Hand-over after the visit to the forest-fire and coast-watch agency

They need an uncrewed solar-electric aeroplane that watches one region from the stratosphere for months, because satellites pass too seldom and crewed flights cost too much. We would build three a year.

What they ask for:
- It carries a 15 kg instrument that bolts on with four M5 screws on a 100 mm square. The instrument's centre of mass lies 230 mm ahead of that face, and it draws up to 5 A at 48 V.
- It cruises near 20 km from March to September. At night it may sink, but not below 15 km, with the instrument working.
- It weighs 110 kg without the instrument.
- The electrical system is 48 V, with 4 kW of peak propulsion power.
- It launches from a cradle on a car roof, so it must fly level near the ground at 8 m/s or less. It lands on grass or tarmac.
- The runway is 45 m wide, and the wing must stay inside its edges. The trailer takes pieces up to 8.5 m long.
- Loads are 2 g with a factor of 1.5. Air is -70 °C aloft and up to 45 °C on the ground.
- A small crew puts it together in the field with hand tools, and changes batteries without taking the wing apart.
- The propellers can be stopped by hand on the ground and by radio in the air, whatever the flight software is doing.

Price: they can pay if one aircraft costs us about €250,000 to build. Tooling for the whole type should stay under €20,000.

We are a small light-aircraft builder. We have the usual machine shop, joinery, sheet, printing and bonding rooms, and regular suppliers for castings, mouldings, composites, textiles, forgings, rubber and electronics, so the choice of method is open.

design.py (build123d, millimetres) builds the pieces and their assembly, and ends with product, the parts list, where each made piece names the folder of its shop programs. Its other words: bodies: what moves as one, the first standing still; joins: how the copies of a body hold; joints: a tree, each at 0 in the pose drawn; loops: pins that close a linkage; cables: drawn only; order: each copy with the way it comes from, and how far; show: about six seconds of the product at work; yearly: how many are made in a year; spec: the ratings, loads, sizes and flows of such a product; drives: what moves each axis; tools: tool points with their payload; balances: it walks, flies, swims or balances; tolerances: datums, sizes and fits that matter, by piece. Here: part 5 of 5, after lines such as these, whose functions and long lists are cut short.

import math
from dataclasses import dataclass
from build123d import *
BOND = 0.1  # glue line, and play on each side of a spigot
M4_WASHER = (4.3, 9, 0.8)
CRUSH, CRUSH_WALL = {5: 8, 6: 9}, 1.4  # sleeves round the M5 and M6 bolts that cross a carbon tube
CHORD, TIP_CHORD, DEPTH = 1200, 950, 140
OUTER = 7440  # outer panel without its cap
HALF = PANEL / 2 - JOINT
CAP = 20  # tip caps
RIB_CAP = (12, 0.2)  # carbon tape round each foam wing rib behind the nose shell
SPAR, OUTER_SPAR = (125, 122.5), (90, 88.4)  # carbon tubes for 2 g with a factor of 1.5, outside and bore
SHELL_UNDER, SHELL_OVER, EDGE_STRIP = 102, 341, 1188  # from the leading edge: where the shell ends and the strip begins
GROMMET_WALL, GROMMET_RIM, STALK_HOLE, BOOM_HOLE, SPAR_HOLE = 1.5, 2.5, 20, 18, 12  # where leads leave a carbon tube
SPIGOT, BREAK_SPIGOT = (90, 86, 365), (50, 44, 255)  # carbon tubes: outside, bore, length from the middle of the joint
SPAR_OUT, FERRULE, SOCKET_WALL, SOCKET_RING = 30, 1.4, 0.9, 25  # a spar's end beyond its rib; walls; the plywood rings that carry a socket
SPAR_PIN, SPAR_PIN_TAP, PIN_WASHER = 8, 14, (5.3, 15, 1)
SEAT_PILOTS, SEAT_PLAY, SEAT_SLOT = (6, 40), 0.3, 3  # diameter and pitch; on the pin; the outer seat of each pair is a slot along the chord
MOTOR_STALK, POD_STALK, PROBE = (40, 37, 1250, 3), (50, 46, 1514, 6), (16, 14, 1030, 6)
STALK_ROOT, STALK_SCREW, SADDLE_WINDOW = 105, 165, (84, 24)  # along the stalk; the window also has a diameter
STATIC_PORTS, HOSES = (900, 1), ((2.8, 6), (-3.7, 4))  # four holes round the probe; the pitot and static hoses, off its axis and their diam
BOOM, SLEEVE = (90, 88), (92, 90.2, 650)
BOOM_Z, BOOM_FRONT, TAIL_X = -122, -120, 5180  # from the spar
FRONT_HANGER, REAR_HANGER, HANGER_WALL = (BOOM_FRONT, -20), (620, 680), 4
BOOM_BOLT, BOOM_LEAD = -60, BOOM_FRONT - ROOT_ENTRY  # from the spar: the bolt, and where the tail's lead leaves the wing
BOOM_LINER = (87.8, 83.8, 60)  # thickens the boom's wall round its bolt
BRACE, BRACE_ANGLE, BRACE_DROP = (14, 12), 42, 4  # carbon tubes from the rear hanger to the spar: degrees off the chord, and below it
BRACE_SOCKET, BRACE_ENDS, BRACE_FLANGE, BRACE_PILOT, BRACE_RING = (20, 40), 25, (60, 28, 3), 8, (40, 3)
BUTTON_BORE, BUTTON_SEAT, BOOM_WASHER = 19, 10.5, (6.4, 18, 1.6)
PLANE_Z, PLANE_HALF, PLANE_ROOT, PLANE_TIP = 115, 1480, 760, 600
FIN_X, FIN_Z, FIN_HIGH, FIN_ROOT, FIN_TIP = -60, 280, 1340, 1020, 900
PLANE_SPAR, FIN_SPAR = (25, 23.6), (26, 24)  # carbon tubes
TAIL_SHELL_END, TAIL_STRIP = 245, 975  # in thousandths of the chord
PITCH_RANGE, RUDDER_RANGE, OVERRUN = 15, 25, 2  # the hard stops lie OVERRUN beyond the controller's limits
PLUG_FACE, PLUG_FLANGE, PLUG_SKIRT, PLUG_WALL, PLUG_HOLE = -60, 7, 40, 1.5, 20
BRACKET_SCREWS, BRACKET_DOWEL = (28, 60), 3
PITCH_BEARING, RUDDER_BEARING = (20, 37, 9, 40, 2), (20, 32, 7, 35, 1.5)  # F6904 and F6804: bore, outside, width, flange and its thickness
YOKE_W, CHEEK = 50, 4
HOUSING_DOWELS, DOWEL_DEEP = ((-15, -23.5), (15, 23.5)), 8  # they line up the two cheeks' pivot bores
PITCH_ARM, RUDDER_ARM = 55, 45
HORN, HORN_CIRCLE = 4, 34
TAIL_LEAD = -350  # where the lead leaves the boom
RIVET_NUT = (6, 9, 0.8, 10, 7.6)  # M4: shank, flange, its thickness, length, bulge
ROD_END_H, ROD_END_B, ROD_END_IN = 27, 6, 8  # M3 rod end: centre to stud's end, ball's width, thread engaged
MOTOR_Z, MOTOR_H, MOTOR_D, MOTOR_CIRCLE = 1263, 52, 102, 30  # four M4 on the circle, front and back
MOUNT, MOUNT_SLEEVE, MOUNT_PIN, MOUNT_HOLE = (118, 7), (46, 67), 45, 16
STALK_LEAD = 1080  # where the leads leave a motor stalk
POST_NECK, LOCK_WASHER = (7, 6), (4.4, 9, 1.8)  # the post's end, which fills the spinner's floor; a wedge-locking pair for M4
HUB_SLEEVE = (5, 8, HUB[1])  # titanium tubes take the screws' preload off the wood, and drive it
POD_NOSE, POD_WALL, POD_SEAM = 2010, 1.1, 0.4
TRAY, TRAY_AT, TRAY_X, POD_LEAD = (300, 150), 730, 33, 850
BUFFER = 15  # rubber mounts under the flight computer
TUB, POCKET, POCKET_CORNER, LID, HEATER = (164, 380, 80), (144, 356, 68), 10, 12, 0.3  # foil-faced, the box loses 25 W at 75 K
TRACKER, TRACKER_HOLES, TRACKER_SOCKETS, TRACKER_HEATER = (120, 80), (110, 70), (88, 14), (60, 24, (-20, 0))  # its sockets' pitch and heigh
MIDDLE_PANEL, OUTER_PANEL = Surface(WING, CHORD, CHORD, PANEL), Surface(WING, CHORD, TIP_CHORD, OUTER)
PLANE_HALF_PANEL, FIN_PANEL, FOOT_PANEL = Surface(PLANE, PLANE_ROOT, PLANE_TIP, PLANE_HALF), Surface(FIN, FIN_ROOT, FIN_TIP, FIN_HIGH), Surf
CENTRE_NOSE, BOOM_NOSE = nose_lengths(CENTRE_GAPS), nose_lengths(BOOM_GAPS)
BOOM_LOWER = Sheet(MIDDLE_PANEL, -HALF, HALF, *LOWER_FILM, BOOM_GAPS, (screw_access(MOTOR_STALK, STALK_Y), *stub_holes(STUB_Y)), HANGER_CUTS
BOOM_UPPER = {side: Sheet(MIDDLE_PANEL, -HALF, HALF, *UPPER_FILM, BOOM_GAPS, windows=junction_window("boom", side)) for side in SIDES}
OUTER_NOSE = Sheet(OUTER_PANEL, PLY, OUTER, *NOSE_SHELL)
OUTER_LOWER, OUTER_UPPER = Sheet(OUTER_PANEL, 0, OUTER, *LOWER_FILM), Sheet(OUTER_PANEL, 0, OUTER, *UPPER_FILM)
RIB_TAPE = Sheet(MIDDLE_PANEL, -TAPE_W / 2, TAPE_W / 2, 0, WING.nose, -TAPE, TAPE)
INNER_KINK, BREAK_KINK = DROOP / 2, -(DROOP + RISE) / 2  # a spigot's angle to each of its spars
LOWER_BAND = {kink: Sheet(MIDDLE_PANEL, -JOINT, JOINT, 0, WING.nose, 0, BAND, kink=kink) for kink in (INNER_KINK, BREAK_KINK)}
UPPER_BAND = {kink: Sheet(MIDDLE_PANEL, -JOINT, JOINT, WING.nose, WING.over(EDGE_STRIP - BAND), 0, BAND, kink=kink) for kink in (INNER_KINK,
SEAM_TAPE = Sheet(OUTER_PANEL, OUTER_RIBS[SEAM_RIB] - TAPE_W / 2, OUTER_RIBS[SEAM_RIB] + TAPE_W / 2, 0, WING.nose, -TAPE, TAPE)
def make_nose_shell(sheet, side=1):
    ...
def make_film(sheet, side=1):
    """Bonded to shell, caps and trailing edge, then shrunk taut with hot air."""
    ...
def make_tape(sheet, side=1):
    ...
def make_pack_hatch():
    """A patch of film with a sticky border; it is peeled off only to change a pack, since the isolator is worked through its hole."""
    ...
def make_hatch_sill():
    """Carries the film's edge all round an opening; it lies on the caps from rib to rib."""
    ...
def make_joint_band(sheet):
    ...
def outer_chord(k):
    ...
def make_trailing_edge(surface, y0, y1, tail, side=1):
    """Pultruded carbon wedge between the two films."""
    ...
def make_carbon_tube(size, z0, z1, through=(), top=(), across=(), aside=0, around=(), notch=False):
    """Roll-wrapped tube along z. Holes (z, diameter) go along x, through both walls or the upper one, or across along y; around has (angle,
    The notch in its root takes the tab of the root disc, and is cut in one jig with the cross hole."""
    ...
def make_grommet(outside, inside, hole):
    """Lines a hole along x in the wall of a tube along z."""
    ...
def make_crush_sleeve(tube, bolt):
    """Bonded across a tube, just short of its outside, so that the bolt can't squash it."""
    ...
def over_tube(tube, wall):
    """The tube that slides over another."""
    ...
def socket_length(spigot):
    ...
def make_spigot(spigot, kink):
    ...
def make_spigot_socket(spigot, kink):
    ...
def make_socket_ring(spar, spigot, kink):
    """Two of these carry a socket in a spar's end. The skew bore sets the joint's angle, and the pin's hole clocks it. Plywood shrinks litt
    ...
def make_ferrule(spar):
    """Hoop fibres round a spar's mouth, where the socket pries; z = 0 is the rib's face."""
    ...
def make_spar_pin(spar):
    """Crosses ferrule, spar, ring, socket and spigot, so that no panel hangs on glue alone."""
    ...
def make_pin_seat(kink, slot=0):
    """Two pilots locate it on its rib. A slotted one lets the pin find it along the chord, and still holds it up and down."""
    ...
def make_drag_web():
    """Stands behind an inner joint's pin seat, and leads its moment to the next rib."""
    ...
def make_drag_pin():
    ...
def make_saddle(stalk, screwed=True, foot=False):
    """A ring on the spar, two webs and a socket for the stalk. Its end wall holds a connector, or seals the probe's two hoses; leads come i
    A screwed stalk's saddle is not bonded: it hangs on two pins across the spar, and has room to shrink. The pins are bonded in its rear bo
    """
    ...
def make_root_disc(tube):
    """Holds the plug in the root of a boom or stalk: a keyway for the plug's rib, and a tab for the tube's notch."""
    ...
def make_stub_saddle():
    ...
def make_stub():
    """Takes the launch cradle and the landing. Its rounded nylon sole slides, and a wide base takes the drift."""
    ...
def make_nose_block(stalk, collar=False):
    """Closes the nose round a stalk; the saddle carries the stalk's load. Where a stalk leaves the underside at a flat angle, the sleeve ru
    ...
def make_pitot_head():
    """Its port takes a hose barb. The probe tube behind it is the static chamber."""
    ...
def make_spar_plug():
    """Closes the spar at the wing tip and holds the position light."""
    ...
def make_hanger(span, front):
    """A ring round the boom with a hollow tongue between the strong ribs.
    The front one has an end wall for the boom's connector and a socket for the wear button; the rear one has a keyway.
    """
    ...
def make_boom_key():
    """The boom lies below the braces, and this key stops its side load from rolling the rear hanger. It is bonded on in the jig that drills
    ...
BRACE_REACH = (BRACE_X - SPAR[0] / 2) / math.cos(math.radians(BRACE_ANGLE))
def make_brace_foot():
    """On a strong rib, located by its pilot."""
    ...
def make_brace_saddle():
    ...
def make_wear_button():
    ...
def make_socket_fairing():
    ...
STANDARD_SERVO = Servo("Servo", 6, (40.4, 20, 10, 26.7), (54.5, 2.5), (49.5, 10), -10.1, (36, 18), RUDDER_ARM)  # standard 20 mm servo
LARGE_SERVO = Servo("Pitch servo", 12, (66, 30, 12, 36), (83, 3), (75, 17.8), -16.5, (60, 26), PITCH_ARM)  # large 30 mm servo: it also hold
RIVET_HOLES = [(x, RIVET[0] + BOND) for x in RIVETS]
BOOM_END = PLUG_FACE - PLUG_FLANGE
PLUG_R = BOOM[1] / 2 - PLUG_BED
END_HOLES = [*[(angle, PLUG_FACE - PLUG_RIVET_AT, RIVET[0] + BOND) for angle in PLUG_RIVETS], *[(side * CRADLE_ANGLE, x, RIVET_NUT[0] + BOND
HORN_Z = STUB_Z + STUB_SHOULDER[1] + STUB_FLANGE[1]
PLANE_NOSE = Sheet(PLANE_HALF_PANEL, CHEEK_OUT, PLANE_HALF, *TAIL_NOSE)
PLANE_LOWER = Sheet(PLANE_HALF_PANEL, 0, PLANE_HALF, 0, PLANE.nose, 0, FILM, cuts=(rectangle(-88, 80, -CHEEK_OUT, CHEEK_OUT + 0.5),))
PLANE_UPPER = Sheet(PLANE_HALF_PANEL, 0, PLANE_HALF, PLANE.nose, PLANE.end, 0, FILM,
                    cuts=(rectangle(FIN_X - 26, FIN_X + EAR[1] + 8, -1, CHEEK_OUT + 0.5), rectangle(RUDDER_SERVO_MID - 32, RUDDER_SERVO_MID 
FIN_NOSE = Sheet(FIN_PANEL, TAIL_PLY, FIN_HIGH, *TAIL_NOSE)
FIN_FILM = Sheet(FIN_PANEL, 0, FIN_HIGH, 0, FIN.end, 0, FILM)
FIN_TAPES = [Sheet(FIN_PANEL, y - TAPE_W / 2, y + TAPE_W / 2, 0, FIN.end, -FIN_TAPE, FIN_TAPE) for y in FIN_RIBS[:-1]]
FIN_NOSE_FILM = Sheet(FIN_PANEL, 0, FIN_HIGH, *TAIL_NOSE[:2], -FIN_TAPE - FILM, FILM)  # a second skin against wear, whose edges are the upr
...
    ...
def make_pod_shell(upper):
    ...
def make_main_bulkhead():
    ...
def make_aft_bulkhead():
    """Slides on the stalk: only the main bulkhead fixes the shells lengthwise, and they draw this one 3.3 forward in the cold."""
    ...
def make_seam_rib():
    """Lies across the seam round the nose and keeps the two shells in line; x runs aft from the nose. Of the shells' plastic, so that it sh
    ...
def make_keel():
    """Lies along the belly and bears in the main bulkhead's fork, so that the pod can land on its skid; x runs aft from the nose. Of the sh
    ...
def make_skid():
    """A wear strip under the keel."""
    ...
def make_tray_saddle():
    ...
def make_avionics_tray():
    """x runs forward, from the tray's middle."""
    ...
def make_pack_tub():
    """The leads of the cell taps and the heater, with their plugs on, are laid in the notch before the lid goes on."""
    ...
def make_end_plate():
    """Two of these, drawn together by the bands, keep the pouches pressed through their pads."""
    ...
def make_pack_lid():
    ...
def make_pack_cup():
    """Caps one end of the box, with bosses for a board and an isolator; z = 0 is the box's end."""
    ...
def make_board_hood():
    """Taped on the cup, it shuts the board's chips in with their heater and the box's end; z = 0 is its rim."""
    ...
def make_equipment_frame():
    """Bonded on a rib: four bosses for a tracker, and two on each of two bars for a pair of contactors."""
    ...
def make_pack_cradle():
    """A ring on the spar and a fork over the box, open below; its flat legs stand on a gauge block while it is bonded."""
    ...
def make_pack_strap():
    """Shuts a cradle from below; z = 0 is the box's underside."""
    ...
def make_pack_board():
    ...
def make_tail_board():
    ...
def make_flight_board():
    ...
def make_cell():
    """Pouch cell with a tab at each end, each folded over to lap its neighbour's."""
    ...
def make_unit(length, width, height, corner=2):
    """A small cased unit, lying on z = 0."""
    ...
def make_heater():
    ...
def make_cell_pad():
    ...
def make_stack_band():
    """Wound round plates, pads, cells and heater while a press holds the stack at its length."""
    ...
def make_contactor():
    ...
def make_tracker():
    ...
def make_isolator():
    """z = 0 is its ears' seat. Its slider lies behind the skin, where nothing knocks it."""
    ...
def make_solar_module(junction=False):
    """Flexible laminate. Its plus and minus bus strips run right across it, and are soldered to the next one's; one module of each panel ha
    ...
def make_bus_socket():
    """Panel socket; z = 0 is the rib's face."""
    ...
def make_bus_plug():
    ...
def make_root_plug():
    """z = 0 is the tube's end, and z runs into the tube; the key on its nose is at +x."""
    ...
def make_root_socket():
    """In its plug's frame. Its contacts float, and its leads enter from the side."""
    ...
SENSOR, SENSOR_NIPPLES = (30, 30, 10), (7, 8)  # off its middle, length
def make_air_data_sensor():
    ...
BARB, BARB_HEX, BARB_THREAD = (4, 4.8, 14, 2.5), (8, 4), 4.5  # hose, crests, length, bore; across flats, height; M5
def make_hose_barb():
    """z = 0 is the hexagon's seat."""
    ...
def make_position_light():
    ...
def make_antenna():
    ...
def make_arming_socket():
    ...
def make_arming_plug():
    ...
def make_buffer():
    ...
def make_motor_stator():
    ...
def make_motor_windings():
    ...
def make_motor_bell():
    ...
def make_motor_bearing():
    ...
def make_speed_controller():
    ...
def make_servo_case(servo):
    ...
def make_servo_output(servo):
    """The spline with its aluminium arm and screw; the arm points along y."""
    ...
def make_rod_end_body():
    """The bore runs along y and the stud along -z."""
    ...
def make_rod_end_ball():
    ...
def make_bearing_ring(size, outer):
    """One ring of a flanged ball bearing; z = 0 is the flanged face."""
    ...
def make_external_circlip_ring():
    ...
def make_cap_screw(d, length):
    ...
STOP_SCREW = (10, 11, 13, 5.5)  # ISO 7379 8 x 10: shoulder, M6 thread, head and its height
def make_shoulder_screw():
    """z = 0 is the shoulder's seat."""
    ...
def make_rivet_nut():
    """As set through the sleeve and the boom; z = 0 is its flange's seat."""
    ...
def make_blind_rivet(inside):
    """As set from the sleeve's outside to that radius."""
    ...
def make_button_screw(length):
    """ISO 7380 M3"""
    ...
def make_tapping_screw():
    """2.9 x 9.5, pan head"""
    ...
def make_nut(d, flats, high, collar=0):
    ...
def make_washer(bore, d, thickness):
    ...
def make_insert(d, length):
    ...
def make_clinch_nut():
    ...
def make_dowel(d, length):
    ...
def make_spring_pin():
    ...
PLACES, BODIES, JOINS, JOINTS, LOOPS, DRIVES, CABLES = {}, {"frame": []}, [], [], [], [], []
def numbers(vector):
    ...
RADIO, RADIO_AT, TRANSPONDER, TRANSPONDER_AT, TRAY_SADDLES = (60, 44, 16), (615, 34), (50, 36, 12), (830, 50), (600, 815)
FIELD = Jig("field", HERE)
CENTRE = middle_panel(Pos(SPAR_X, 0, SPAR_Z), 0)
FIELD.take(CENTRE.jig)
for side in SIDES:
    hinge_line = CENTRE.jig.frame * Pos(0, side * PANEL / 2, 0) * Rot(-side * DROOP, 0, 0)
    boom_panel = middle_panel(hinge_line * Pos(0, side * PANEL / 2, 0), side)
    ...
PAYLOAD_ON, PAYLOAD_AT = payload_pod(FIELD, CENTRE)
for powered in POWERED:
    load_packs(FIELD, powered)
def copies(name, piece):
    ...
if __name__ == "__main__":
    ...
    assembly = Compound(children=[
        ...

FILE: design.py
        *copies("Left outer upper film", make_film(OUTER_UPPER, -1)),  # Left outer upper film
        *copies("Left outer trailing edge", make_trailing_edge(OUTER_PANEL, 0, OUTER, EDGE_STRIP, -1)),  # Left outer trailing edge
        *copies("Right boom nose shell A", make_nose_shell(BOOM_NOSE[0], 1)),  # Right boom nose shell A
        *copies("Right boom nose shell B", make_nose_shell(BOOM_NOSE[1], 1)),  # Right boom nose shell B
        *copies("Right boom lower film", make_film(BOOM_LOWER, 1)),  # Right boom lower film
        *copies("Right boom upper film", make_film(BOOM_UPPER[1], 1)),  # Right boom upper film
        *copies("Right outer nose shell", make_nose_shell(OUTER_NOSE, 1)),  # Right outer nose shell
        *copies("Right outer lower film", make_film(OUTER_LOWER, 1)),  # Right outer lower film
        *copies("Right outer upper film", make_film(OUTER_UPPER, 1)),  # Right outer upper film
        *copies("Right outer trailing edge", make_trailing_edge(OUTER_PANEL, 0, OUTER, EDGE_STRIP, 1)),  # Right outer trailing edge
        *copies("Trailing edge", make_trailing_edge(MIDDLE_PANEL, -HALF, HALF, EDGE_STRIP)),  # Trailing edge
        *copies("Rib tape", make_tape(RIB_TAPE)),  # Rib tape
        *copies("Left seam tape", make_tape(SEAM_TAPE, -1)),  # Left seam tape
        *copies("Right seam tape", make_tape(SEAM_TAPE, 1)),  # Right seam tape
        *copies("Inner lower band", make_joint_band(LOWER_BAND[INNER_KINK])),  # Inner lower band
        *copies("Inner upper band", make_joint_band(UPPER_BAND[INNER_KINK])),  # Inner upper band
        *copies("Inner pin seat", make_pin_seat(INNER_KINK)),  # Inner pin seat
        *copies("Inner slot seat", make_pin_seat(INNER_KINK, SEAT_SLOT)),  # Inner slot seat
        *copies("Break lower band", make_joint_band(LOWER_BAND[BREAK_KINK])),  # Break lower band
        *copies("Break upper band", make_joint_band(UPPER_BAND[BREAK_KINK])),  # Break upper band
        *copies("Break pin seat", make_pin_seat(BREAK_KINK)),  # Break pin seat
        *copies("Break slot seat", make_pin_seat(BREAK_KINK, SEAT_SLOT)),  # Break slot seat
        *copies("Inner spigot", make_spigot(SPIGOT, INNER_KINK)),  # Inner spigot
        *copies("Break spigot", make_spigot(BREAK_SPIGOT, BREAK_KINK)),  # Break spigot
        *copies("Inner spigot socket", make_spigot_socket(SPIGOT, INNER_KINK)),  # Inner spigot socket
        *copies("Break spigot socket", make_spigot_socket(BREAK_SPIGOT, BREAK_KINK)),  # Break spigot socket
        *copies("Inner socket ring", make_socket_ring(SPAR, SPIGOT, INNER_KINK)),  # Inner socket ring
        *copies("Break socket ring", make_socket_ring(SPAR, BREAK_SPIGOT, BREAK_KINK)),  # Break socket ring
        *copies("Outer socket ring", make_socket_ring(OUTER_SPAR, BREAK_SPIGOT, BREAK_KINK)),  # Outer socket ring
        *copies("Ferrule", make_ferrule(SPAR)),  # Ferrule
        *copies("Outer ferrule", make_ferrule(OUTER_SPAR)),  # Outer ferrule
        *copies("Boom crush sleeve", make_crush_sleeve(BOOM, 6)),  # Boom crush sleeve
        *copies("Stalk crush sleeve", make_crush_sleeve(MOTOR_STALK, 5)),  # Stalk crush sleeve
        *copies("Pod crush sleeve", make_crush_sleeve(POD_STALK, 5)),  # Pod crush sleeve
        *copies("Spar grommet", make_grommet(*OUTER_SPAR, SPAR_HOLE)),  # Spar grommet
        *copies("Boom grommet", make_grommet(SLEEVE[0], BOOM[1], BOOM_HOLE)),  # Boom grommet
        *copies("Stalk grommet", make_grommet(*MOTOR_STALK[:2], STALK_HOLE)),  # Stalk grommet
        *copies("Pod grommet", make_grommet(*POD_STALK[:2], STALK_HOLE)),  # Pod grommet
        *copies("Drag web", make_drag_web()),  # Drag web
        *copies("Drag pin", make_drag_pin()),  # Drag pin
        *copies("Spar pin", make_spar_pin(SPAR)),  # Spar pin
        *copies("Outer spar pin", make_spar_pin(OUTER_SPAR)),  # Outer spar pin
        *copies("Pin washer", make_washer(*PIN_WASHER)),  # Pin washer
        *copies("Pin screw", make_cap_screw(5, 10)),  # Pin screw
        *copies("Bus socket", make_bus_socket()),  # Bus socket
        *copies("Bus plug", make_bus_plug()),  # Bus plug
        *copies("Root socket", make_root_socket()),  # Root socket
        *copies("Root plug", make_root_plug()),  # Root plug
        *copies("Boom root disc", make_root_disc(BOOM)),  # Boom root disc
        *copies("Stalk root disc", make_root_disc(MOTOR_STALK)),  # Stalk root disc
        *copies("Pod root disc", make_root_disc(POD_STALK)),  # Pod root disc
        *copies("Stalk saddle", make_saddle(MOTOR_STALK)),  # Stalk saddle
        *copies("Pod saddle", make_saddle(POD_STALK, foot=True)),  # Pod saddle
        *copies("Probe saddle", make_saddle(PROBE, screwed=False)),  # Probe saddle
        *copies("Stub saddle", make_stub_saddle()),  # Stub saddle
        *copies("Stalk nose block", make_nose_block(MOTOR_STALK)),  # Stalk nose block
        *copies("Pod nose block", make_nose_block(POD_STALK, collar=True)),  # Pod nose block
        *copies("Probe nose block", make_nose_block(PROBE)),  # Probe nose block
        *copies("Stub", make_stub()),  # Stub
        *copies("Stub washer", make_washer(5.3, 10, 1)),  # Stub washer
        *copies("Stub screw", make_cap_screw(5, 16)),  # Stub screw
        *copies("Insert M4", make_insert(4, 8)),  # Insert M4
        *copies("Insert M5", make_insert(5, 8)),  # Insert M5
        *copies("Insert M6", make_insert(6, 10)),  # Insert M6
        *copies("Spar plug", make_spar_plug()),  # Spar plug
        *copies("Position light", make_position_light()),  # Position light
        *copies("Solar module", make_solar_module()),  # Solar module
        *copies("Junction module", make_solar_module(True)),  # Junction module
        *copies("Solar tracker", make_tracker()),  # Solar tracker
        *copies("Tracker heater", make_unit(*TRACKER_HEATER[:2], HEATER)),  # Tracker heater
        *copies("Equipment frame", make_equipment_frame()),  # Equipment frame
        *copies("Pack tub", make_pack_tub()),  # Pack tub
        *copies("Pack lid", make_pack_lid()),  # Pack lid
        *copies("Pack cup", make_pack_cup()),  # Pack cup
        *copies("Pack cradle", make_pack_cradle()),  # Pack cradle
        *copies("Pack strap", make_pack_strap()),  # Pack strap
        *copies("Strap screw", make_cap_screw(4, 16)),  # Strap screw
        *copies("Hatch sill", make_hatch_sill()),  # Hatch sill
        *copies("Pack hatch", make_pack_hatch()),  # Pack hatch
        *copies("Cell", make_cell()),  # Cell
        *copies("Cell pad", make_cell_pad()),  # Cell pad
        *copies("End plate", make_end_plate()),  # End plate
        *copies("Stack band", make_stack_band()),  # Stack band
        *copies("Contactor", make_contactor()),  # Contactor
        *copies("Pack heater", make_heater()),  # Pack heater
        *copies("Pack board", make_pack_board()),  # Pack board
        *copies("Board hood", make_board_hood()),  # Board hood
        *copies("Isolator", make_isolator()),  # Isolator
        *copies("Board screw", make_tapping_screw()),  # Board screw
        *copies("Twist sensor", make_unit(*SENSOR)),  # Twist sensor
        *copies("Air data sensor", make_air_data_sensor()),  # Air data sensor
        *copies("Probe tube", make_carbon_tube(PROBE, STALK_ROOT, PROBE[2], [STATIC_PORTS], across=[STATIC_PORTS])),  # Probe tube
        *copies("Pitot head", make_pitot_head()),  # Pitot head
        *copies("Hose barb", make_hose_barb()),  # Hose barb
        *copies("Front hanger", make_hanger(FRONT_HANGER, True)),  # Front hanger
        *copies("Rear hanger", make_hanger(REAR_HANGER, False)),  # Rear hanger
        *copies("Brace", make_carbon_tube(BRACE, BRACE_ENDS, BRACE_REACH - BRACE_ENDS)),  # Brace
        *copies("Brace foot", make_brace_foot()),  # Brace foot
        *copies("Brace saddle", make_brace_saddle()),  # Brace saddle
        *copies("Socket fairing", make_socket_fairing()),  # Socket fairing
        *copies("Wear button", make_wear_button()),  # Wear button
        *copies("Boom washer", make_washer(*BOOM_WASHER)),  # Boom washer
        *copies("Boom bolt", make_cap_screw(6, 140)),  # Boom bolt
        *copies("Boom", make_carbon_tube(BOOM, BOOM_FRONT - TAIL_X, BOOM_END, [(BOOM_BOLT - TAIL_X, CRUSH[6] + BOND)], [(TAIL_LEAD, BOOM_HOLE)], RIVET_HOLES, around=END_HOLES, notch=True)),  # Boom
        *copies("Boom sleeve", make_carbon_tube(SLEEVE, BOOM_END - SLEEVE[2], BOOM_END, top=[(TAIL_LEAD, BOOM_HOLE)], across=RIVET_HOLES, around=END_HOLES)),  # Boom sleeve
        *copies("Sleeve rivet", make_blind_rivet(BOOM[1] / 2)),  # Sleeve rivet
        *copies("Boom liner", make_carbon_tube(BOOM_LINER, -BOOM_LINER[2] / 2, BOOM_LINER[2] / 2, [(0, CRUSH[6] + BOND)])),  # Boom liner
        *copies("Boom key", make_boom_key()),  # Boom key
        *copies("Boom plug", make_boom_plug()),  # Boom plug
        *copies("Plug rivet", make_blind_rivet(PLUG_R - PLUG_WALL)),  # Plug rivet
        *copies("Pivot bracket", make_pivot_bracket()),  # Pivot bracket
        *copies("Bracket dowel", make_dowel(BRACKET_DOWEL, 12)),  # Bracket dowel
        *copies("Bracket screw", make_cap_screw(4, 12)),  # Bracket screw
        *copies("Pitch bearing inner ring", make_bearing_ring(PITCH_BEARING, False)),  # Pitch bearing inner ring
        *copies("Pitch bearing outer ring", make_bearing_ring(PITCH_BEARING, True)),  # Pitch bearing outer ring
        *copies("Rudder bearing inner ring", make_bearing_ring(RUDDER_BEARING, False)),  # Rudder bearing inner ring
        *copies("Rudder bearing outer ring", make_bearing_ring(RUDDER_BEARING, True)),  # Rudder bearing outer ring
        *copies("Rudder spacer", make_spacer(RUDDER_SPACER)),  # Rudder spacer
        *copies("Pivot pin", make_pivot_pin()),  # Pivot pin
        *copies("Pivot bush", make_pivot_bush()),  # Pivot bush
        *copies("Pivot screw", make_cap_screw(5, 12)),  # Pivot screw
        *copies("Pitch stop", make_shoulder_screw()),  # Pitch stop
        *copies("Cheek", make_cheek(False)),  # Cheek
        *copies("Horn cheek", make_cheek(True)),  # Horn cheek
        *copies("Cheek screw", make_cap_screw(4, 12)),  # Cheek screw
        *copies("Cheek dowel", make_dowel(BRACKET_DOWEL, DOWEL_DEEP + CHEEK)),  # Cheek dowel
        *copies("Rudder housing", make_rudder_housing()),  # Rudder housing
        *copies("Tailplane spar", make_carbon_tube(PLANE_SPAR, -PLANE_HALF, PLANE_HALF)),  # Tailplane spar
        *copies("Tailplane root rib", make_tailplane_root_rib()),  # Tailplane root rib
        *copies("Tailplane rib A", make_tailplane_rib(0)),  # Tailplane rib A
        *copies("Tailplane rib B", make_tailplane_rib(1)),  # Tailplane rib B
        *copies("Tailplane rib C", make_tailplane_rib(2)),  # Tailplane rib C
        *copies("Tailplane rib D", make_tailplane_rib(3)),  # Tailplane rib D
        *copies("Tailplane rib E", make_tailplane_rib(4)),  # Tailplane rib E
        *copies("Tailplane nose shell", make_nose_shell(PLANE_NOSE)),  # Tailplane nose shell
        *copies("Tailplane trailing edge", make_trailing_edge(PLANE_HALF_PANEL, 0, PLANE_HALF, TAIL_STRIP)),  # Tailplane trailing edge
        *copies("Left tailplane lower film", make_film(PLANE_LOWER, -1)),  # Left tailplane lower film
        *copies("Left tailplane upper film", make_film(PLANE_UPPER, -1)),  # Left tailplane upper film
        *copies("Right tailplane lower film", make_film(PLANE_LOWER, 1)),  # Right tailplane lower film
        *copies("Right tailplane upper film", make_film(PLANE_UPPER, 1)),  # Right tailplane upper film
        *copies("Tailplane cap", make_tailplane_cap()),  # Tailplane cap
        *copies("Tailplane tape", make_tape(PLANE_TAPE)),  # Tailplane tape
        *copies("Fin stub", make_fin_stub()),  # Fin stub
        *copies("Circlip", make_external_circlip_ring()),  # Circlip
        *copies("Rudder horn", make_rudder_horn()),  # Rudder horn
        *copies("Horn screw", make_cap_screw(3, 8)),  # Horn screw
        *copies("Fin spar", make_carbon_tube(FIN_SPAR, HORN_Z + HORN, FIN_Z + FIN_HIGH)),  # Fin spar
        *copies("Fin foot", make_fin_foot()),  # Fin foot
        *copies("Foot rib", make_foot_rib()),  # Foot rib
        *copies("Fin root rib", make_fin_root_rib()),  # Fin root rib
        *copies("Fin rib A", make_fin_rib(0)),  # Fin rib A
        *copies("Fin rib B", make_fin_rib(1)),  # Fin rib B
        *copies("Fin rib C", make_fin_rib(2)),  # Fin rib C
        *copies("Fin rib D", make_fin_rib(3)),  # Fin rib D
        *copies("Fin nose shell", make_nose_shell(FIN_NOSE)),  # Fin nose shell
        *copies("Fin trailing edge", make_trailing_edge(FIN_PANEL, 0, FIN_HIGH, TAIL_STRIP)),  # Fin trailing edge
        *copies("Fin film", make_film(FIN_FILM)),  # Fin film
        *copies("Fin tape A", make_tape(FIN_TAPES[0])),  # Fin tape A
        *copies("Fin tape B", make_tape(FIN_TAPES[1])),  # Fin tape B
        *copies("Fin tape C", make_tape(FIN_TAPES[2])),  # Fin tape C
        *copies("Fin nose film", make_film(FIN_NOSE_FILM)),  # Fin nose film
        *copies("Left fin edge tape", make_tape(FIN_EDGE_TAPES[-1])),  # Left fin edge tape
        *copies("Right fin edge tape", make_tape(FIN_EDGE_TAPES[1])),  # Right fin edge tape
        *copies("Fin cap", make_fin_cap()),  # Fin cap
        *copies("Servo case", make_servo_case(STANDARD_SERVO)),  # Servo case
        *copies("Servo output", make_servo_output(STANDARD_SERVO)),  # Servo output
        *copies("Servo heater", make_unit(*STANDARD_SERVO.heater, HEATER)),  # Servo heater
        *copies("Pitch servo case", make_servo_case(LARGE_SERVO)),  # Pitch servo case
        *copies("Pitch servo output", make_servo_output(LARGE_SERVO)),  # Pitch servo output
        *copies("Pitch servo heater", make_unit(*LARGE_SERVO.heater, HEATER)),  # Pitch servo heater
        *copies("Servo screw", make_tapping_screw()),  # Servo screw
        *copies("Pushrod", make_pushrod()),  # Pushrod
        *copies("Rod nut", make_nut(3, 5.5, 2.4)),  # Rod nut
        *copies("Rod end body", make_rod_end_body()),  # Rod end body
        *copies("Rod end ball", make_rod_end_ball()),  # Rod end ball
        *copies("Ball screw", make_cap_screw(3, 10)),  # Ball screw
        *copies("Servo saddle", make_servo_saddle()),  # Servo saddle
        *copies("Rivet nut", make_rivet_nut()),  # Rivet nut
        *copies("Saddle washer", make_washer(*M4_WASHER)),  # Saddle washer
        *copies("Saddle screw", make_cap_screw(4, 14)),  # Saddle screw
        *copies("Servo tray", make_servo_tray()),  # Servo tray
        *copies("Servo jacket", make_servo_jacket()),  # Servo jacket
        *copies("Jacket liner", make_jacket_liner()),  # Jacket liner
        *copies("Servo cosy", make_servo_cosy()),  # Servo cosy
        *copies("Jacket screw", make_tapping_screw()),  # Jacket screw
        *copies("Tail board", make_tail_board()),  # Tail board
        *copies("Motor stalk", make_carbon_tube(MOTOR_STALK, STALK_ROOT, MOTOR_STALK[2], [(STALK_SCREW, CRUSH[5] + BOND)], [(STALK_LEAD, STALK_HOLE)], [(MOTOR_Z - MOUNT_PIN, 4)], notch=True)),  # Motor stalk
        *copies("Stalk screw", make_cap_screw(5, 60)),  # Stalk screw
        *copies("Motor mount", make_motor_mount()),  # Motor mount
        *copies("Mount sleeve", make_mount_sleeve()),  # Mount sleeve
        *copies("Flange screw", make_cap_screw(4, 10)),  # Flange screw
        *copies("Mount pin", make_spring_pin()),  # Mount pin
        *copies("Motor stator", make_motor_stator()),  # Motor stator
        *copies("Motor windings", make_motor_windings()),  # Motor windings
        *copies("Motor bell", make_motor_bell()),  # Motor bell
        *copies("Motor bearing", make_motor_bearing()),  # Motor bearing
        *copies("Motor screw", make_cap_screw(4, 16)),  # Motor screw
        *copies("Heat plate", make_heat_plate()),  # Heat plate
        *copies("Clinch nut", make_clinch_nut()),  # Clinch nut
        *copies("Plate screw", make_cap_screw(3, 8)),  # Plate screw
        *copies("Speed controller", make_speed_controller()),  # Speed controller
        *copies("Controller screw", make_cap_screw(3, 6)),  # Controller screw
        *copies("Nacelle", make_nacelle()),  # Nacelle
        *copies("Nacelle screw", make_button_screw(10)),  # Nacelle screw
        *copies("Spinner plate", make_spinner_plate()),  # Spinner plate
        *copies("Propeller", make_propeller()),  # Propeller
        *copies("Hub sleeve", make_spacer(HUB_SLEEVE)),  # Hub sleeve
        *copies("Crush plate", make_crush_plate()),  # Crush plate
        *copies("Propeller screw", make_cap_screw(4, 70)),  # Propeller screw
        *copies("Lock washer", make_washer(*LOCK_WASHER)),  # Lock washer
        *copies("Spinner", make_spinner()),  # Spinner
        *copies("Spinner screw", make_cap_screw(4, 16)),  # Spinner screw
        *copies("Pod stalk", make_carbon_tube(POD_STALK, STALK_ROOT, POD_STALK[2], [(STALK_SCREW, CRUSH[5] + BOND)], [(POD_NOSE - POD_LEAD, STALK_HOLE)], notch=True)),  # Pod stalk
        *copies("Pod screw", make_cap_screw(5, 70)),  # Pod screw
        *copies("Main bulkhead", make_main_bulkhead()),  # Main bulkhead
        *copies("Aft bulkhead", make_aft_bulkhead()),  # Aft bulkhead
        *copies("Tray saddle", make_tray_saddle()),  # Tray saddle
        *copies("Avionics tray", make_avionics_tray()),  # Avionics tray
        *copies("Seam rib", make_seam_rib()),  # Seam rib
        *copies("Keel", make_keel()),  # Keel
        *copies("Skid", make_skid()),  # Skid
        *copies("Upper pod shell", make_pod_shell(True)),  # Upper pod shell
        *copies("Lower pod shell", make_pod_shell(False)),  # Lower pod shell
        *copies("Shell screw", make_tapping_screw()),  # Shell screw
        *copies("Flight board", make_flight_board()),  # Flight board
        *copies("Buffer", make_buffer()),  # Buffer
        *copies("Tray screw", make_cap_screw(4, 8)),  # Tray screw
        *copies("Buffer screw", make_cap_screw(4, 6)),  # Buffer screw
        *copies("Radio", make_unit(*RADIO)),  # Radio
        *copies("Transponder", make_unit(*TRANSPONDER)),  # Transponder
        *copies("Satellite antenna", make_antenna()),  # Satellite antenna
        *copies("Arming socket", make_arming_socket()),  # Arming socket
        *copies("Arming plug", make_arming_plug()),  # Arming plug
    ])

CARBON = 1.55e-3  # grams a cubic millimetre
UNDERSIDE, SILVER, BLACK, NYLON, WHITE_FOAM, ANODISED = "#4b5a26 plastic", "#a9b0b4 plastic", "#151617 plastic", "white plastic", "#ecebe4 plastic", "black anodised"
MOTOR = "brushless outrunner motor 9225, 55 KV, 48 V 2 kW, with shaft position sensor"
SERVO = "brushless servo standard 80 g, metal gears 300:1, magnetic sensor, 24 V, stall 6 N m at 1.5 A, with aluminium arm"
LARGE = "brushless servo large 170 g, metal gears 300:1, magnetic sensor, 24 V, stall 12 N m at 3 A, with aluminium arm"
SPAR_PLIES = ", high modulus, half of the plies along it, 40% at 45 degrees and 10% round it"
ROD_END = "rod end M3, male, right-hand, bore 3, 1.7 kN"


def made(material, finish, **more):
    return {"material": material, "finish": finish, **more}


def unit(name, grams, finish=BLACK, material="plastic", threads=None):
    return {"bought": name, "material": material, "finish": finish, "grams": round(grams, 3 if grams < 2 else 1), **({"threads": threads} if threads else {})}


def carbon(size, length, finish="#1c1d1f plastic", plies=""):
    return unit(f"carbon fibre tube {size[0]:g} x {size[1]:g}, {length:.0f} long{plies}", math.pi / 4 * (size[0] ** 2 - size[1] ** 2) * length * CARBON, finish, "carbon fibre")


def wedge(length):
    return unit(f"pultruded carbon trailing edge strip, {length:.0f} long", 24 * length * CARBON, BLACK, "carbon fibre")


def rib_cap(chord):
    length = (2 * EDGE_STRIP - SHELL_UNDER - SHELL_OVER) * chord / CHORD
    return unit(f"unidirectional carbon tape {RIB_CAP[0]} x {RIB_CAP[1]}, {length:.0f} long", RIB_CAP[0] * RIB_CAP[1] * length * CARBON, BLACK, "carbon fibre")

def thread(d, pitch, start, length, male=False):
    return {"male": male, "d": d, "pitch": pitch, "from": list(start), "to": [start[0], start[1], start[2] + length]}


PIECES = {
    "Spar": carbon(SPAR, 2 * (HALF + SPAR_OUT), plies=SPAR_PLIES),
    "Centre spar": carbon(SPAR, 2 * (HALF + SPAR_OUT), plies=SPAR_PLIES),
    "Outer spar": carbon(OUTER_SPAR, SPAR_OUT + OUTER + CAP, plies=SPAR_PLIES),
    "Spar disc": made("foam", WHITE_FOAM),
    "Outer spar disc": made("foam", WHITE_FOAM),
    "Wing rib": made("foam", WHITE_FOAM),
    "Strong rib": made("plywood", "birch"),
    "Rib collar": made("plywood", "birch"),
    "Torque pin": made("titanium grade 2", "titanium"),
    "End rib": made("plywood", "birch"),
    "Root rib": made("plywood", "birch"),
    "Outer rib A": made("foam", WHITE_FOAM),
    "Outer rib B": made("foam", WHITE_FOAM),
    "Outer rib C": made("foam", WHITE_FOAM),
    "Outer rib D": made("foam", WHITE_FOAM),
    "Outer rib E": made("foam", WHITE_FOAM),
    "Outer rib F": made("foam", WHITE_FOAM),
    "Outer rib G": made("foam", WHITE_FOAM),
    "Outer rib H": made("foam", WHITE_FOAM),
    "Outer rib I": made("foam", WHITE_FOAM),
    "Outer rib J": made("foam", WHITE_FOAM),
    "Outer rib K": made("foam", WHITE_FOAM),
    "Outer rib L": made("foam", WHITE_FOAM),
    "Rib cap": rib_cap(CHORD),
    "Outer rib cap A": rib_cap(outer_chord(0)),
    "Outer rib cap B": rib_cap(outer_chord(1)),
    "Outer rib cap C": rib_cap(outer_chord(2)),
    "Outer rib cap D": rib_cap(outer_chord(3)),
    "Outer rib cap E": rib_cap(outer_chord(4)),
    "Outer rib cap F": rib_cap(outer_chord(5)),
    "Outer rib cap G": rib_cap(outer_chord(6)),
    "Outer rib cap H": rib_cap(outer_chord(7)),
    "Outer rib cap I": rib_cap(outer_chord(8)),
    "Outer rib cap J": rib_cap(outer_chord(9)),
    "Outer rib cap K": rib_cap(outer_chord(10)),
    "Wing cap": made("foam", WHITE_FOAM),
    "Centre nose shell A": made("foam", WHITE_FOAM),
    "Centre nose shell B": made("foam", WHITE_FOAM),
    "Centre nose shell C": made("foam", WHITE_FOAM),
    "Centre lower film": made("PET", UNDERSIDE, flexible=True),
    "Centre upper film": made("PET", SILVER, flexible=True),
    "Left boom nose shell A": made("foam", WHITE_FOAM),
    "Left boom nose shell B": made("foam", WHITE_FOAM),
    "Left boom lower film": made("PET", UNDERSIDE, flexible=True),
    "Left boom upper film": made("PET", SILVER, flexible=True),
    "Left outer nose shell": made("foam", WHITE_FOAM),
    "Left outer lower film": made("PET", UNDERSIDE, flexible=True),
    "Left outer upper film": made("PET", SILVER, flexible=True),
    "Left outer trailing edge": wedge(OUTER),
    "Right boom nose shell A": made("foam", WHITE_FOAM),
    "Right boom nose shell B": made("foam", WHITE_FOAM),
    "Right boom lower film": made("PET", UNDERSIDE, flexible=True),
    "Right boom upper film": made("PET", SILVER, flexible=True),
    "Right outer nose shell": made("foam", WHITE_FOAM),
    "Right outer lower film": made("PET", UNDERSIDE, flexible=True),
    "Right outer upper film": made("PET", SILVER, flexible=True),
    "Right outer trailing edge": wedge(OUTER),
    "Trailing edge": wedge(2 * HALF),
    "Rib tape": made("PET", "#66752f plastic", flexible=True),
    "Left seam tape": made("PET", "#3c481d plastic", flexible=True),
    "Right seam tape": made("PET", "#3c481d plastic", flexible=True),
    "Inner lower band": made("foam", UNDERSIDE),
    "Inner upper band": made("foam", SILVER),
    "Inner pin seat": made("PA12", NYLON),
    "Inner slot seat": made("PA12", NYLON),
    "Break lower band": made("foam", "#45401c plastic"),
    "Break upper band": made("foam", SILVER),
    "Break pin seat": made("PA12", NYLON),
    "Break slot seat": made("PA12", NYLON),
    "Inner spigot": carbon(SPIGOT, 2 * SPIGOT[2], plies=SPAR_PLIES),
    "Break spigot": carbon(BREAK_SPIGOT, 2 * BREAK_SPIGOT[2], plies=SPAR_PLIES),
    "Inner spigot socket": carbon(over_tube(SPIGOT, SOCKET_WALL), socket_length(SPIGOT)),
    "Break spigot socket": carbon(over_tube(BREAK_SPIGOT, SOCKET_WALL), socket_length(BREAK_SPIGOT)),
    "Inner socket ring": made("plywood", "birch"),
    "Break socket ring": made("plywood", "birch"),
    "Outer socket ring": made("plywood", "birch"),
    "Ferrule": carbon(over_tube(SPAR, FERRULE), SPAR_OUT, plies=", hoop wound"),
    "Outer ferrule": carbon(over_tube(OUTER_SPAR, FERRULE), SPAR_OUT, plies=", hoop wound"),
    "Boom crush sleeve": made("aluminium 6061-T6", "aluminium"),
    "Stalk crush sleeve": made("aluminium 6061-T6", "aluminium"),
    "Pod crush sleeve": made("aluminium 6061-T6", "aluminium"),
    "Spar grommet": unit("EPDM cable grommet with one flange, for a hole of 12", 0.4, "black rubber", "rubber EPDM"),
    "Boom grommet": unit("EPDM cable grommet with one flange, for a hole of 18", 0.8, "black rubber", "rubber EPDM"),
    "Stalk grommet": unit("EPDM cable grommet with one flange, for a hole of 20", 0.8, "black rubber", "rubber EPDM"),
    "Pod grommet": unit("EPDM cable grommet with one flange, for a hole of 20", 0.8, "black rubber", "rubber EPDM"),
    "Drag web": made("plywood", "birch"),
    "Drag pin": made("titanium grade 2", "titanium"),
    "Spar pin": made("titanium grade 2", "titanium"),
    "Outer spar pin": made("titanium grade 2", "titanium"),
    "Pin washer": unit("large or penny washer ISO7093 M5, 15 x 1, zinc steel", 1.2, "zinc steel", "steel"),
    "Pin screw": {"bought": "ISO4762 M5x10"},
    "Bus socket": unit("latching hybrid panel socket, 2 x 60 A and 6 signal poles", 24),
    "Bus plug": unit("latching hybrid plug, 2 x 60 A and 6 signal poles", 26),
    "Root socket": unit("blind-mate hybrid socket, 2 x 60 A and 6 signal poles", 16),
    "Root plug": unit("blind-mate hybrid plug, 2 x 60 A and 6 signal poles", 18),
    "Boom root disc": made("plywood", "birch"),
    "Stalk root disc": made("plywood", "birch"),
    "Pod root disc": made("plywood", "birch"),
    "Stalk saddle": made("PA12", NYLON),
    "Pod saddle": made("PA12", NYLON),
    "Probe saddle": made("PA12", NYLON),
    "Stub saddle": made("PA12", NYLON),
    "Stalk nose block": made("PA12", SILVER),
    "Pod nose block": made("PA12", SILVER),
    "Probe nose block": made("PA12", SILVER),
    "Stub": made("PA12", BLACK),
    "Stub washer": {"bought": "ISO7089 M5"},
    "Stub screw": {"bought": "ISO4762 M5x16"},
    "Insert M4": {"bought": "INSERT M4x8"},
    "Insert M5": {"bought": "INSERT M5x8"},
    "Insert M6": {"bought": "INSERT M6x10"},
    "Spar plug": made("PA12", "#d8cfa8 plastic"),
    "Position light": unit("LED position light 48 V 1 W", 9, "clear"),
    "Solar module": {**unit("flexible solar panel 60 V 125 W, 598 x 990, laminated thin silicon", 150, "#141c3c plastic"), "flexible": True},
    "Junction module": {**unit("flexible solar panel 60 V 125 W, 598 x 990, laminated thin silicon, with rear junction box 30 A", 175, "#141c3c plastic"), "flexible": True},
    "Solar tracker": unit("MPPT solar charge controller 60 V to 50 V 30 A, 99%, open frame, with array fuse and touch-proof sockets; stops without a battery", 170),
    "Tracker heater": unit("self-regulating PTC foil heater 48 V 5 W, self-adhesive", 2.5, "orange plastic"),
    "Equipment frame": made("PA12", NYLON),
    "Pack tub": made("foam", WHITE_FOAM),
    "Pack lid": made("foam", WHITE_FOAM),
    "Pack cup": made("PA12", NYLON),
    "Pack cradle": made("PA12", NYLON),
    "Pack strap": made("PA12", NYLON),
    "Strap screw": {"bought": "ISO4762 M4x16"},
    "Hatch sill": made("plywood", "birch"),
    "Pack hatch": made("PET", UNDERSIDE, flexible=True),
    "Cell": unit("lithium pouch cell 3.6 V 62 Ah, silicon anode, 10 x 66 x 330", 500, "aluminium", "aluminium laminate"),
    "Cell pad": unit("self-adhesive microcellular polyurethane battery pad 330 x 66 x 12", 45, "black rubber", "foam"),
    "End plate": made("plywood", "birch"),
    "Stack band": unit("glass filament strapping tape 25 wide, two turns", 5, "white plastic"),
    "Contactor": unit("sealed DC contactor 80 V 80 A, coil 48 V 2 W, -55 to 85 C", 110),
    "Pack heater": unit("foil heater 48 V 60 W with thermostat and thermal fuse", 22, "orange plastic"),
    "Pack board": made("FR4", "green"),
    "Board hood": made("foam", WHITE_FOAM),
    "Isolator": unit("sealed slide switch with detent, 1 pole, 60 V 0.5 A, gold contacts", 4),
    "Board screw": {"bought": "TAPPING 2.9x9.5"},
    "Twist sensor": unit("inertial sensor module, CAN, 48 V 0.5 W", 14),
    "Air data sensor": unit("airspeed sensor module, CAN, 48 V 0.5 W", 14),
    "Probe tube": carbon(PROBE, PROBE[2] - STALK_ROOT),
    "Pitot head": made("aluminium 6061-T6", ANODISED),
    "Hose barb": unit("hose barb fitting M5, hose 4 mm, straight, brass", 3.4, "brass", "brass", [thread(5, 0.8, (0, 0, -0.8), 0.8 - BARB_THREAD, True)]),
    "Front hanger": made("PA12", BLACK),
    "Rear hanger": made("PA12", BLACK),
    "Brace": carbon(BRACE, BRACE_REACH - 2 * BRACE_ENDS),
    "Brace foot": made("PA12", NYLON),
    "Brace saddle": made("PA12", NYLON),
    "Socket fairing": made("ASA", BLACK),
    "Wear button": made("acetal (POM)", BLACK),
    "Boom washer": unit("large or penny washer ISO7093 M6, 18 x 1.6, zinc steel", 2.8, "zinc steel", "steel"),
    "Boom bolt": {"bought": "ISO4762 M6x140"},
    "Boom": carbon(BOOM, TAIL_X + BOOM_END - BOOM_FRONT, "#45484a plastic"),
    "Boom sleeve": carbon(SLEEVE, SLEEVE[2]),
    "Sleeve rivet": {**unit("blind rivet 4 x 6, dome, aluminium, grip 1 to 3", 0.58, "aluminium", "aluminium AlMg3.5"), "set": True},
    "Boom liner": carbon(BOOM_LINER, BOOM_LINER[2]),
    "Boom plug": made("aluminium 6061-T6", ANODISED),
    "Plug rivet": {**unit("blind rivet 4 x 8, dome, stainless A2, grip 2.5 to 4.5", 1.4, "stainless steel", "stainless steel"), "set": True},
    "Pivot bracket": made("aluminium 6061-T6", ANODISED),
    "Bracket dowel": {"bought": "ISO2338 3x12"},
    "Bracket screw": {"bought": "ISO4762 M4x12"},
    "Pitch bearing inner ring": unit("flanged ball bearing F6904ZZ C3 20 x 37 x 9", 12, "steel", "bearing steel"),
    "Pitch bearing outer ring": unit("flanged ball bearing F6904ZZ C3 20 x 37 x 9", 28, "steel", "bearing steel"),
    "Rudder bearing inner ring": unit("flanged ball bearing F6804ZZ C3 20 x 32 x 7", 6.5, "steel", "bearing steel"),
    "Rudder bearing outer ring": unit("flanged ball bearing F6804ZZ C3 20 x 32 x 7", 13.5, "steel", "bearing steel"),
    "Rudder spacer": made("aluminium 6061-T6", "aluminium"),
    "Pivot pin": made("aluminium 7075-T6", ANODISED),
    "Pivot bush": made("aluminium 7075-T6", ANODISED),
    "Pivot screw": {"bought": "ISO4762 M5x12"},
    "Pitch stop": unit("shoulder screw 8 x 10, M6, ISO 7379, 12.9", 11.1, "blackened steel", "alloy steel 12.9", [thread(6, 1, (0, 0, -2.6), 2.6 - STOP_SCREW[1], True)]),
    "Cheek": made("aluminium 7075-T6", ANODISED),
    "Horn cheek": made("aluminium 7075-T6", ANODISED),
    "Cheek screw": {"bought": "ISO4762 M4x12"},
    "Cheek dowel": {"bought": "ISO2338 3x12"},
    "Rudder housing": made("aluminium 6061-T6", ANODISED),
    "Tailplane spar": carbon(PLANE_SPAR, 2 * PLANE_HALF),
    "Tailplane root rib": made("plywood", "birch"),
    "Tailplane rib A": made("foam", WHITE_FOAM),
    "Tailplane rib B": made("foam", WHITE_FOAM),
    "Tailplane rib C": made("foam", WHITE_FOAM),
    "Tailplane rib D": made("foam", WHITE_FOAM),
    "Tailplane rib E": made("foam", WHITE_FOAM),
    "Tailplane nose shell": made("foam", WHITE_FOAM),
    "Tailplane trailing edge": wedge(PLANE_HALF),
    "Left tailplane lower film": made("PET", UNDERSIDE, flexible=True),
    "Left tailplane upper film": made("PET", SILVER, flexible=True),
    "Right tailplane lower film": made("PET", UNDERSIDE, flexible=True),
    "Right tailplane upper film": made("PET", SILVER, flexible=True),
    "Tailplane cap": made("foam", WHITE_FOAM),
    "Tailplane tape": made("PET", "#55632f plastic", flexible=True),
    "Fin stub": made("aluminium 7075-T6", ANODISED),
    "Circlip": unit("shaft circlip DIN 471 20 x 1.2, groove 19 x 1.3", 1.308, "blackened spring steel", "spring steel"),
    "Rudder horn": made("aluminium 7075-T6", ANODISED),
    "Horn screw": {"bought": "ISO4762 M3x8"},
    "Fin spar": carbon(FIN_SPAR, FIN_Z + FIN_HIGH - HORN_Z - HORN),
    "Fin foot": made("foam", WHITE_FOAM),
    "Foot rib": made("foam", WHITE_FOAM),
    "Fin root rib": made("plywood", "birch"),
    "Fin rib A": made("foam", WHITE_FOAM),
    "Fin rib B": made("foam", WHITE_FOAM),
    "Fin rib C": made("foam", WHITE_FOAM),
    "Fin rib D": made("foam", WHITE_FOAM),
    "Fin nose shell": made("foam", WHITE_FOAM),
    "Fin trailing edge": wedge(FIN_HIGH),
    "Fin film": made("PET", "#85828a plastic", flexible=True),
    "Fin tape A": made("PET", "#939098 plastic", flexible=True),
    "Fin tape B": made("PET", "#939098 plastic", flexible=True),
    "Fin tape C": made("PET", "#939098 plastic", flexible=True),
    "Fin nose film": made("PET", "#85828a plastic", flexible=True),
    "Left fin edge tape": made("PET", "#8d8384 plastic", flexible=True),
    "Right fin edge tape": made("PET", "#8d8384 plastic", flexible=True),
    "Fin cap": made("foam", WHITE_FOAM),
    "Servo case": unit(SERVO, 74, material="aluminium"),
    "Servo output": unit(SERVO, 8, "aluminium", "aluminium", [thread(3, 0.5, (0, RUDDER_ARM, STANDARD_SERVO.arm_top), -4.5)]),
    "Servo heater": unit("self-regulating PTC foil heater 48 V 5 W, self-adhesive", 1.5, "orange plastic"),
    "Pitch servo case": unit(LARGE, 165, material="aluminium"),
    "Pitch servo output": unit(LARGE, 8, "aluminium", "aluminium", [thread(3, 0.5, (0, PITCH_ARM, LARGE_SERVO.arm_top), -4.5)]),
    "Pitch servo heater": unit("self-regulating PTC foil heater 48 V 8 W, self-adhesive", 2.5, "orange plastic"),
    "Servo screw": {"bought": "TAPPING 2.9x9.5"},
    "Pushrod": made("aluminium 7075-T6", ANODISED),
    "Rod nut": {"bought": "ISO4032 M3"},
    "Rod end body": unit(ROD_END, 3, "zinc steel", "zinc steel", [thread(3, 0.5, (0, 0, -ROD_END_H), 15, True)]),
    "Rod end ball": unit(ROD_END, 1.5, "chrome", "bearing steel"),
    "Ball screw": {"bought": "ISO4762 M3x10"},
    "Servo saddle": made("PA12", NYLON),
    "Rivet nut": {**unit("blind rivet nut M4, flat head, knurled, stainless A2, grip 0.5 to 3", 1.4, "stainless steel", "stainless steel", [thread(4, 0.7, (0, 0, RIVET_NUT[2]), -RIVET_NUT[3])]), "set": True},
    "Saddle washer": {"bought": "ISO7089 M4"},
    "Saddle screw": {"bought": "ISO4762 M4x14"},
    "Servo tray": made("PA12", NYLON),
    "Servo jacket": made("PA12", NYLON),
    "Jacket liner": made("foam", WHITE_FOAM),
    "Servo cosy": made("foam", WHITE_FOAM),
    "Jacket screw": {"bought": "TAPPING 2.9x9.5"},
    "Tail board": made("FR4", "green"),
    "Motor stalk": carbon(MOTOR_STALK, MOTOR_STALK[2] - STALK_ROOT),
    "Stalk screw": {"bought": "ISO4762 M5x60"},
    "Motor mount": made("aluminium 6061-T6", ANODISED),
    "Mount sleeve": made("aluminium 6061-T6", ANODISED),
    "Flange screw": {"bought": "ISO4762 M4x10"},
    "Mount pin": unit("slotted spring pin ISO8752 4 x 45", 2.8, "blackened steel", "spring steel"),
    "Motor stator": unit(MOTOR, 120, "black anodised", "aluminium 7075", [thread(4, 0.7, (x, y, 0), 9) for x, y in MOTOR_SCREWS]),
    "Motor windings": unit(MOTOR, 560, "copper", "copper on silicon steel"),
    "Motor bell": unit(MOTOR, 340, "black anodised", "aluminium and steel", [thread(4, 0.7, (x, y, MOTOR_H), -10) for x, y in MOTOR_SCREWS]),
    "Motor bearing": unit(MOTOR, 10, "steel", "bearing steel"),
    "Motor screw": {"bought": "ISO4762 M4x16"},
    "Heat plate": made("aluminium 5052-H32", "aluminium"),
    "Clinch nut": {"bought": "CLINCH M3"},
    "Plate screw": {"bought": "ISO4762 M3x8"},
    "Speed controller": unit("brushless speed controller 60 V 60 A, CAN with watchdog, sensor input", 95, "black anodised", "aluminium"),
    "Controller screw": {"bought": "ISO4762 M3x6"},
    "Nacelle": made("PA12", NYLON),
    "Nacelle screw": {"bought": "ISO7380 M3x10"},
    "Spinner plate": made("aluminium 6061-T6", ANODISED),
    "Propeller": made("spruce", "#1d1e20 paint"),
    "Hub sleeve": made("titanium grade 2", "titanium"),
    "Crush plate": made("aluminium 6061-T6", ANODISED),
    "Propeller screw": {"bought": "ISO4762 M4x70"},
    "Lock washer": unit("wedge-locking washer pair M4, 9 x 1.8, zinc steel", 0.7, "zinc steel", "steel"),
    "Spinner": made("PA12", NYLON),
    "Spinner screw": {"bought": "ISO4762 M4x16"},
    "Pod stalk": carbon(POD_STALK, POD_STALK[2] - STALK_ROOT),
    "Pod screw": {"bought": "ISO4762 M5x70"},
    "Main bulkhead": made("PA12", NYLON),
    "Aft bulkhead": made("PA12", NYLON),
    "Tray saddle": made("PA12", NYLON),
    "Avionics tray": made("plywood", "birch"),
    "Seam rib": made("ASA", "white plastic"),
    "Keel": made("ASA", "white plastic"),
    "Skid": made("PA12", NYLON),
    "Upper pod shell": made("ASA", "white plastic"),
    "Lower pod shell": made("ASA", "white plastic"),
    "Shell screw": {"bought": "TAPPING 2.9x9.5"},
    "Flight board": made("FR4", "green"),
    "Buffer": unit("rubber buffer mount 15 x 15 M4, two tapped holes", 6, "black rubber", "rubber on steel", [thread(4, 0.7, (0, 0, 0), 6.5), thread(4, 0.7, (0, 0, BUFFER), -6.5)]),
    "Tray screw": {"bought": "ISO4762 M4x8"},
    "Buffer screw": {"bought": "ISO4762 M4x6"},
    "Radio": unit("command radio module 5 V 4 W with antenna", 60, "aluminium", "aluminium"),
    "Transponder": unit("ADS-B transponder module 5 V 2 W with antenna", 30),
    "Satellite antenna": unit("GNSS receiver module with antenna, 5 V 0.5 W", 28),
    "Arming socket": unit("arming socket, 2 poles", 5),
    "Arming plug": unit("arming loop plug, 2 poles", 3, "white plastic"),
    "Boom key": made("PA12", BLACK),
}


def both(joint, left, right=None):
    return {f"left {joint}": left, f"right {joint}": left if right is None else right}


product = {
    "name": "Solar stratospheric twin-boom aircraft",
    "yearly": 3,
    "pieces": {name: entry if "bought" in entry else {"folder": name.lower().replace(" ", "_"), **entry} for name, entry in PIECES.items()},
    "bodies": BODIES,
    "joins": JOINS,  # screws in metal also take thread locker, and aluminium is kept off carbon by a glass ply
    "joints": JOINTS,
    "loops": LOOPS,
    "drives": DRIVES,
    "tools": [{"on": PAYLOAD_ON, "at": numbers(PAYLOAD_AT), "payload_kg": 15}],
    "balances": True,  # it flies with its payload or as much ballast in the pod, which puts the balance point at 43% of the chord
    # Solar rail, 60 V 25 A a panel: twelve modules in parallel by their bus strips, two wires from the junction box under one of them to that panel's
    #   tracker, two more to a pack board. Trackers and contactors stay on the ribs, so no array wire is undone to change a pack.
    # Main bus, 36 to 50 V: six packs of 12 cells, each fused at 30 A and switched in its plus lead by its board, both ways. A pack's isolator, worked through
    #   a hole in its hatch, opens that switch without the software; on closing it, the controller boots the cell monitor. Plus and minus (6 mm2, fused at 60 A
    #   at every port) and a CAN lead run from board to board, with a latching plug at each panel joint and a blind-mate one in each boom's and stalk's root.
    # CAN lead, six cores: the CAN pair, the small loads' 48 V with two returns, and ARM. A board's middle port gives 5 A, and its outer ports have a fuse of 1 A
    #   of their own. Between boards the small loads' core is left open.
    # ARM, 48 V 0.25 A: from the flight board through the arming plug and a MOSFET that either radio's stop output turns off, to the coils of all four contactors.
    # Propeller motors, 58 A peak: from the inner pack's middle port through two 80 A contactors in series and the stalk to a 60 A speed controller; three phase
    #   wires and a sensor lead to the motor. Pulling the arming plug cuts both, whatever the software does. They brake electrically, and park level.
    # Precharge, 2 A peak: on ARM that pack's board charges the speed controller through 24 ohms, and closes both contactors 0.3 s later.
    #   A thin wire from the link between the two shows its controller a weld: the first's if it is live before the precharge, the second's if it turns live during it.
    # Servo rail, 24 V 4.5 A: a converter on each tail board, fed through the boom by way of the twist sensor; a three-core lead to each servo.
    # Heaters, 48 V: 60 W in each pack, fed from the bus and switched by its board; 8 and 5 W on the servos, and 5 W on each tracker, from its bus
    #   socket, which regulate themselves; 3 and 4 W on the small boards, and 3.5 W under each pack board's hood. A contactor is kept warm by its coil.
    # Avionics, 5 V 3 A and 3.3 V: converters on the flight board, fed through the pod's stalk; a lead each to radios, transponder, antenna and arming socket.
    # Payload, 48 V 5 A: fused on the flight board, to the socket in the main bulkhead.
    # Air data sensor: a CAN lead from the nearest pack's middle port. Position lights: from the outer pack's outboard port, so they share no fuse with a tail.
    # The two clear leads are the pitot and static hoses. Leads are laced to the ribs and end in the plugs of their boards; neither is drawn
    "cables": CABLES,
    "tolerances": {"together": [["Boom plug", "Pivot bracket"], ["Rudder housing", "Cheek"], ["Rudder housing", "Horn cheek"]]},  # each pair is screwed up and a reamer run through its dowel holes
    "order": FIELD.steps,
    "show": [
        {"move": {**both("propeller", 720), **both("tail pitch", -PITCH_RANGE)}, "seconds": 1.2, "steady": True},
        {"move": {**both("propeller", 1440), **both("tail pitch", PITCH_RANGE, -PITCH_RANGE)}, "seconds": 1.2, "steady": True},
        {"move": {**both("propeller", 2160), **both("tail pitch", -PITCH_RANGE, PITCH_RANGE), **both("rudder", RUDDER_RANGE)}, "seconds": 1.2, "steady": True},
        {"move": {**both("propeller", 2880), **both("tail pitch", 0), **both("rudder", -RUDDER_RANGE)}, "seconds": 1.2, "steady": True},
        {"move": {**both("propeller", 3600), **both("rudder", 0)}, "seconds": 1.2, "steady": True},
    ],
    "spec": {"size": [None, 36600, None], "grams": 110000, "volts": 48, "watts": 4000,
             "loads": [{"on": PAYLOAD_ON, "newtons": 300, "way": [0, 0, -1], "at": numbers(PAYLOAD_AT)}],  # the payload at 2 g
             "hot": {f"{piece}-{k + 1}": heat for piece, heat in (("Pack heater", 30), ("Servo heater", 40), ("Pitch servo heater", 40), ("Tracker heater", 40)) for k in range(len(PLACES[piece]))}},
}
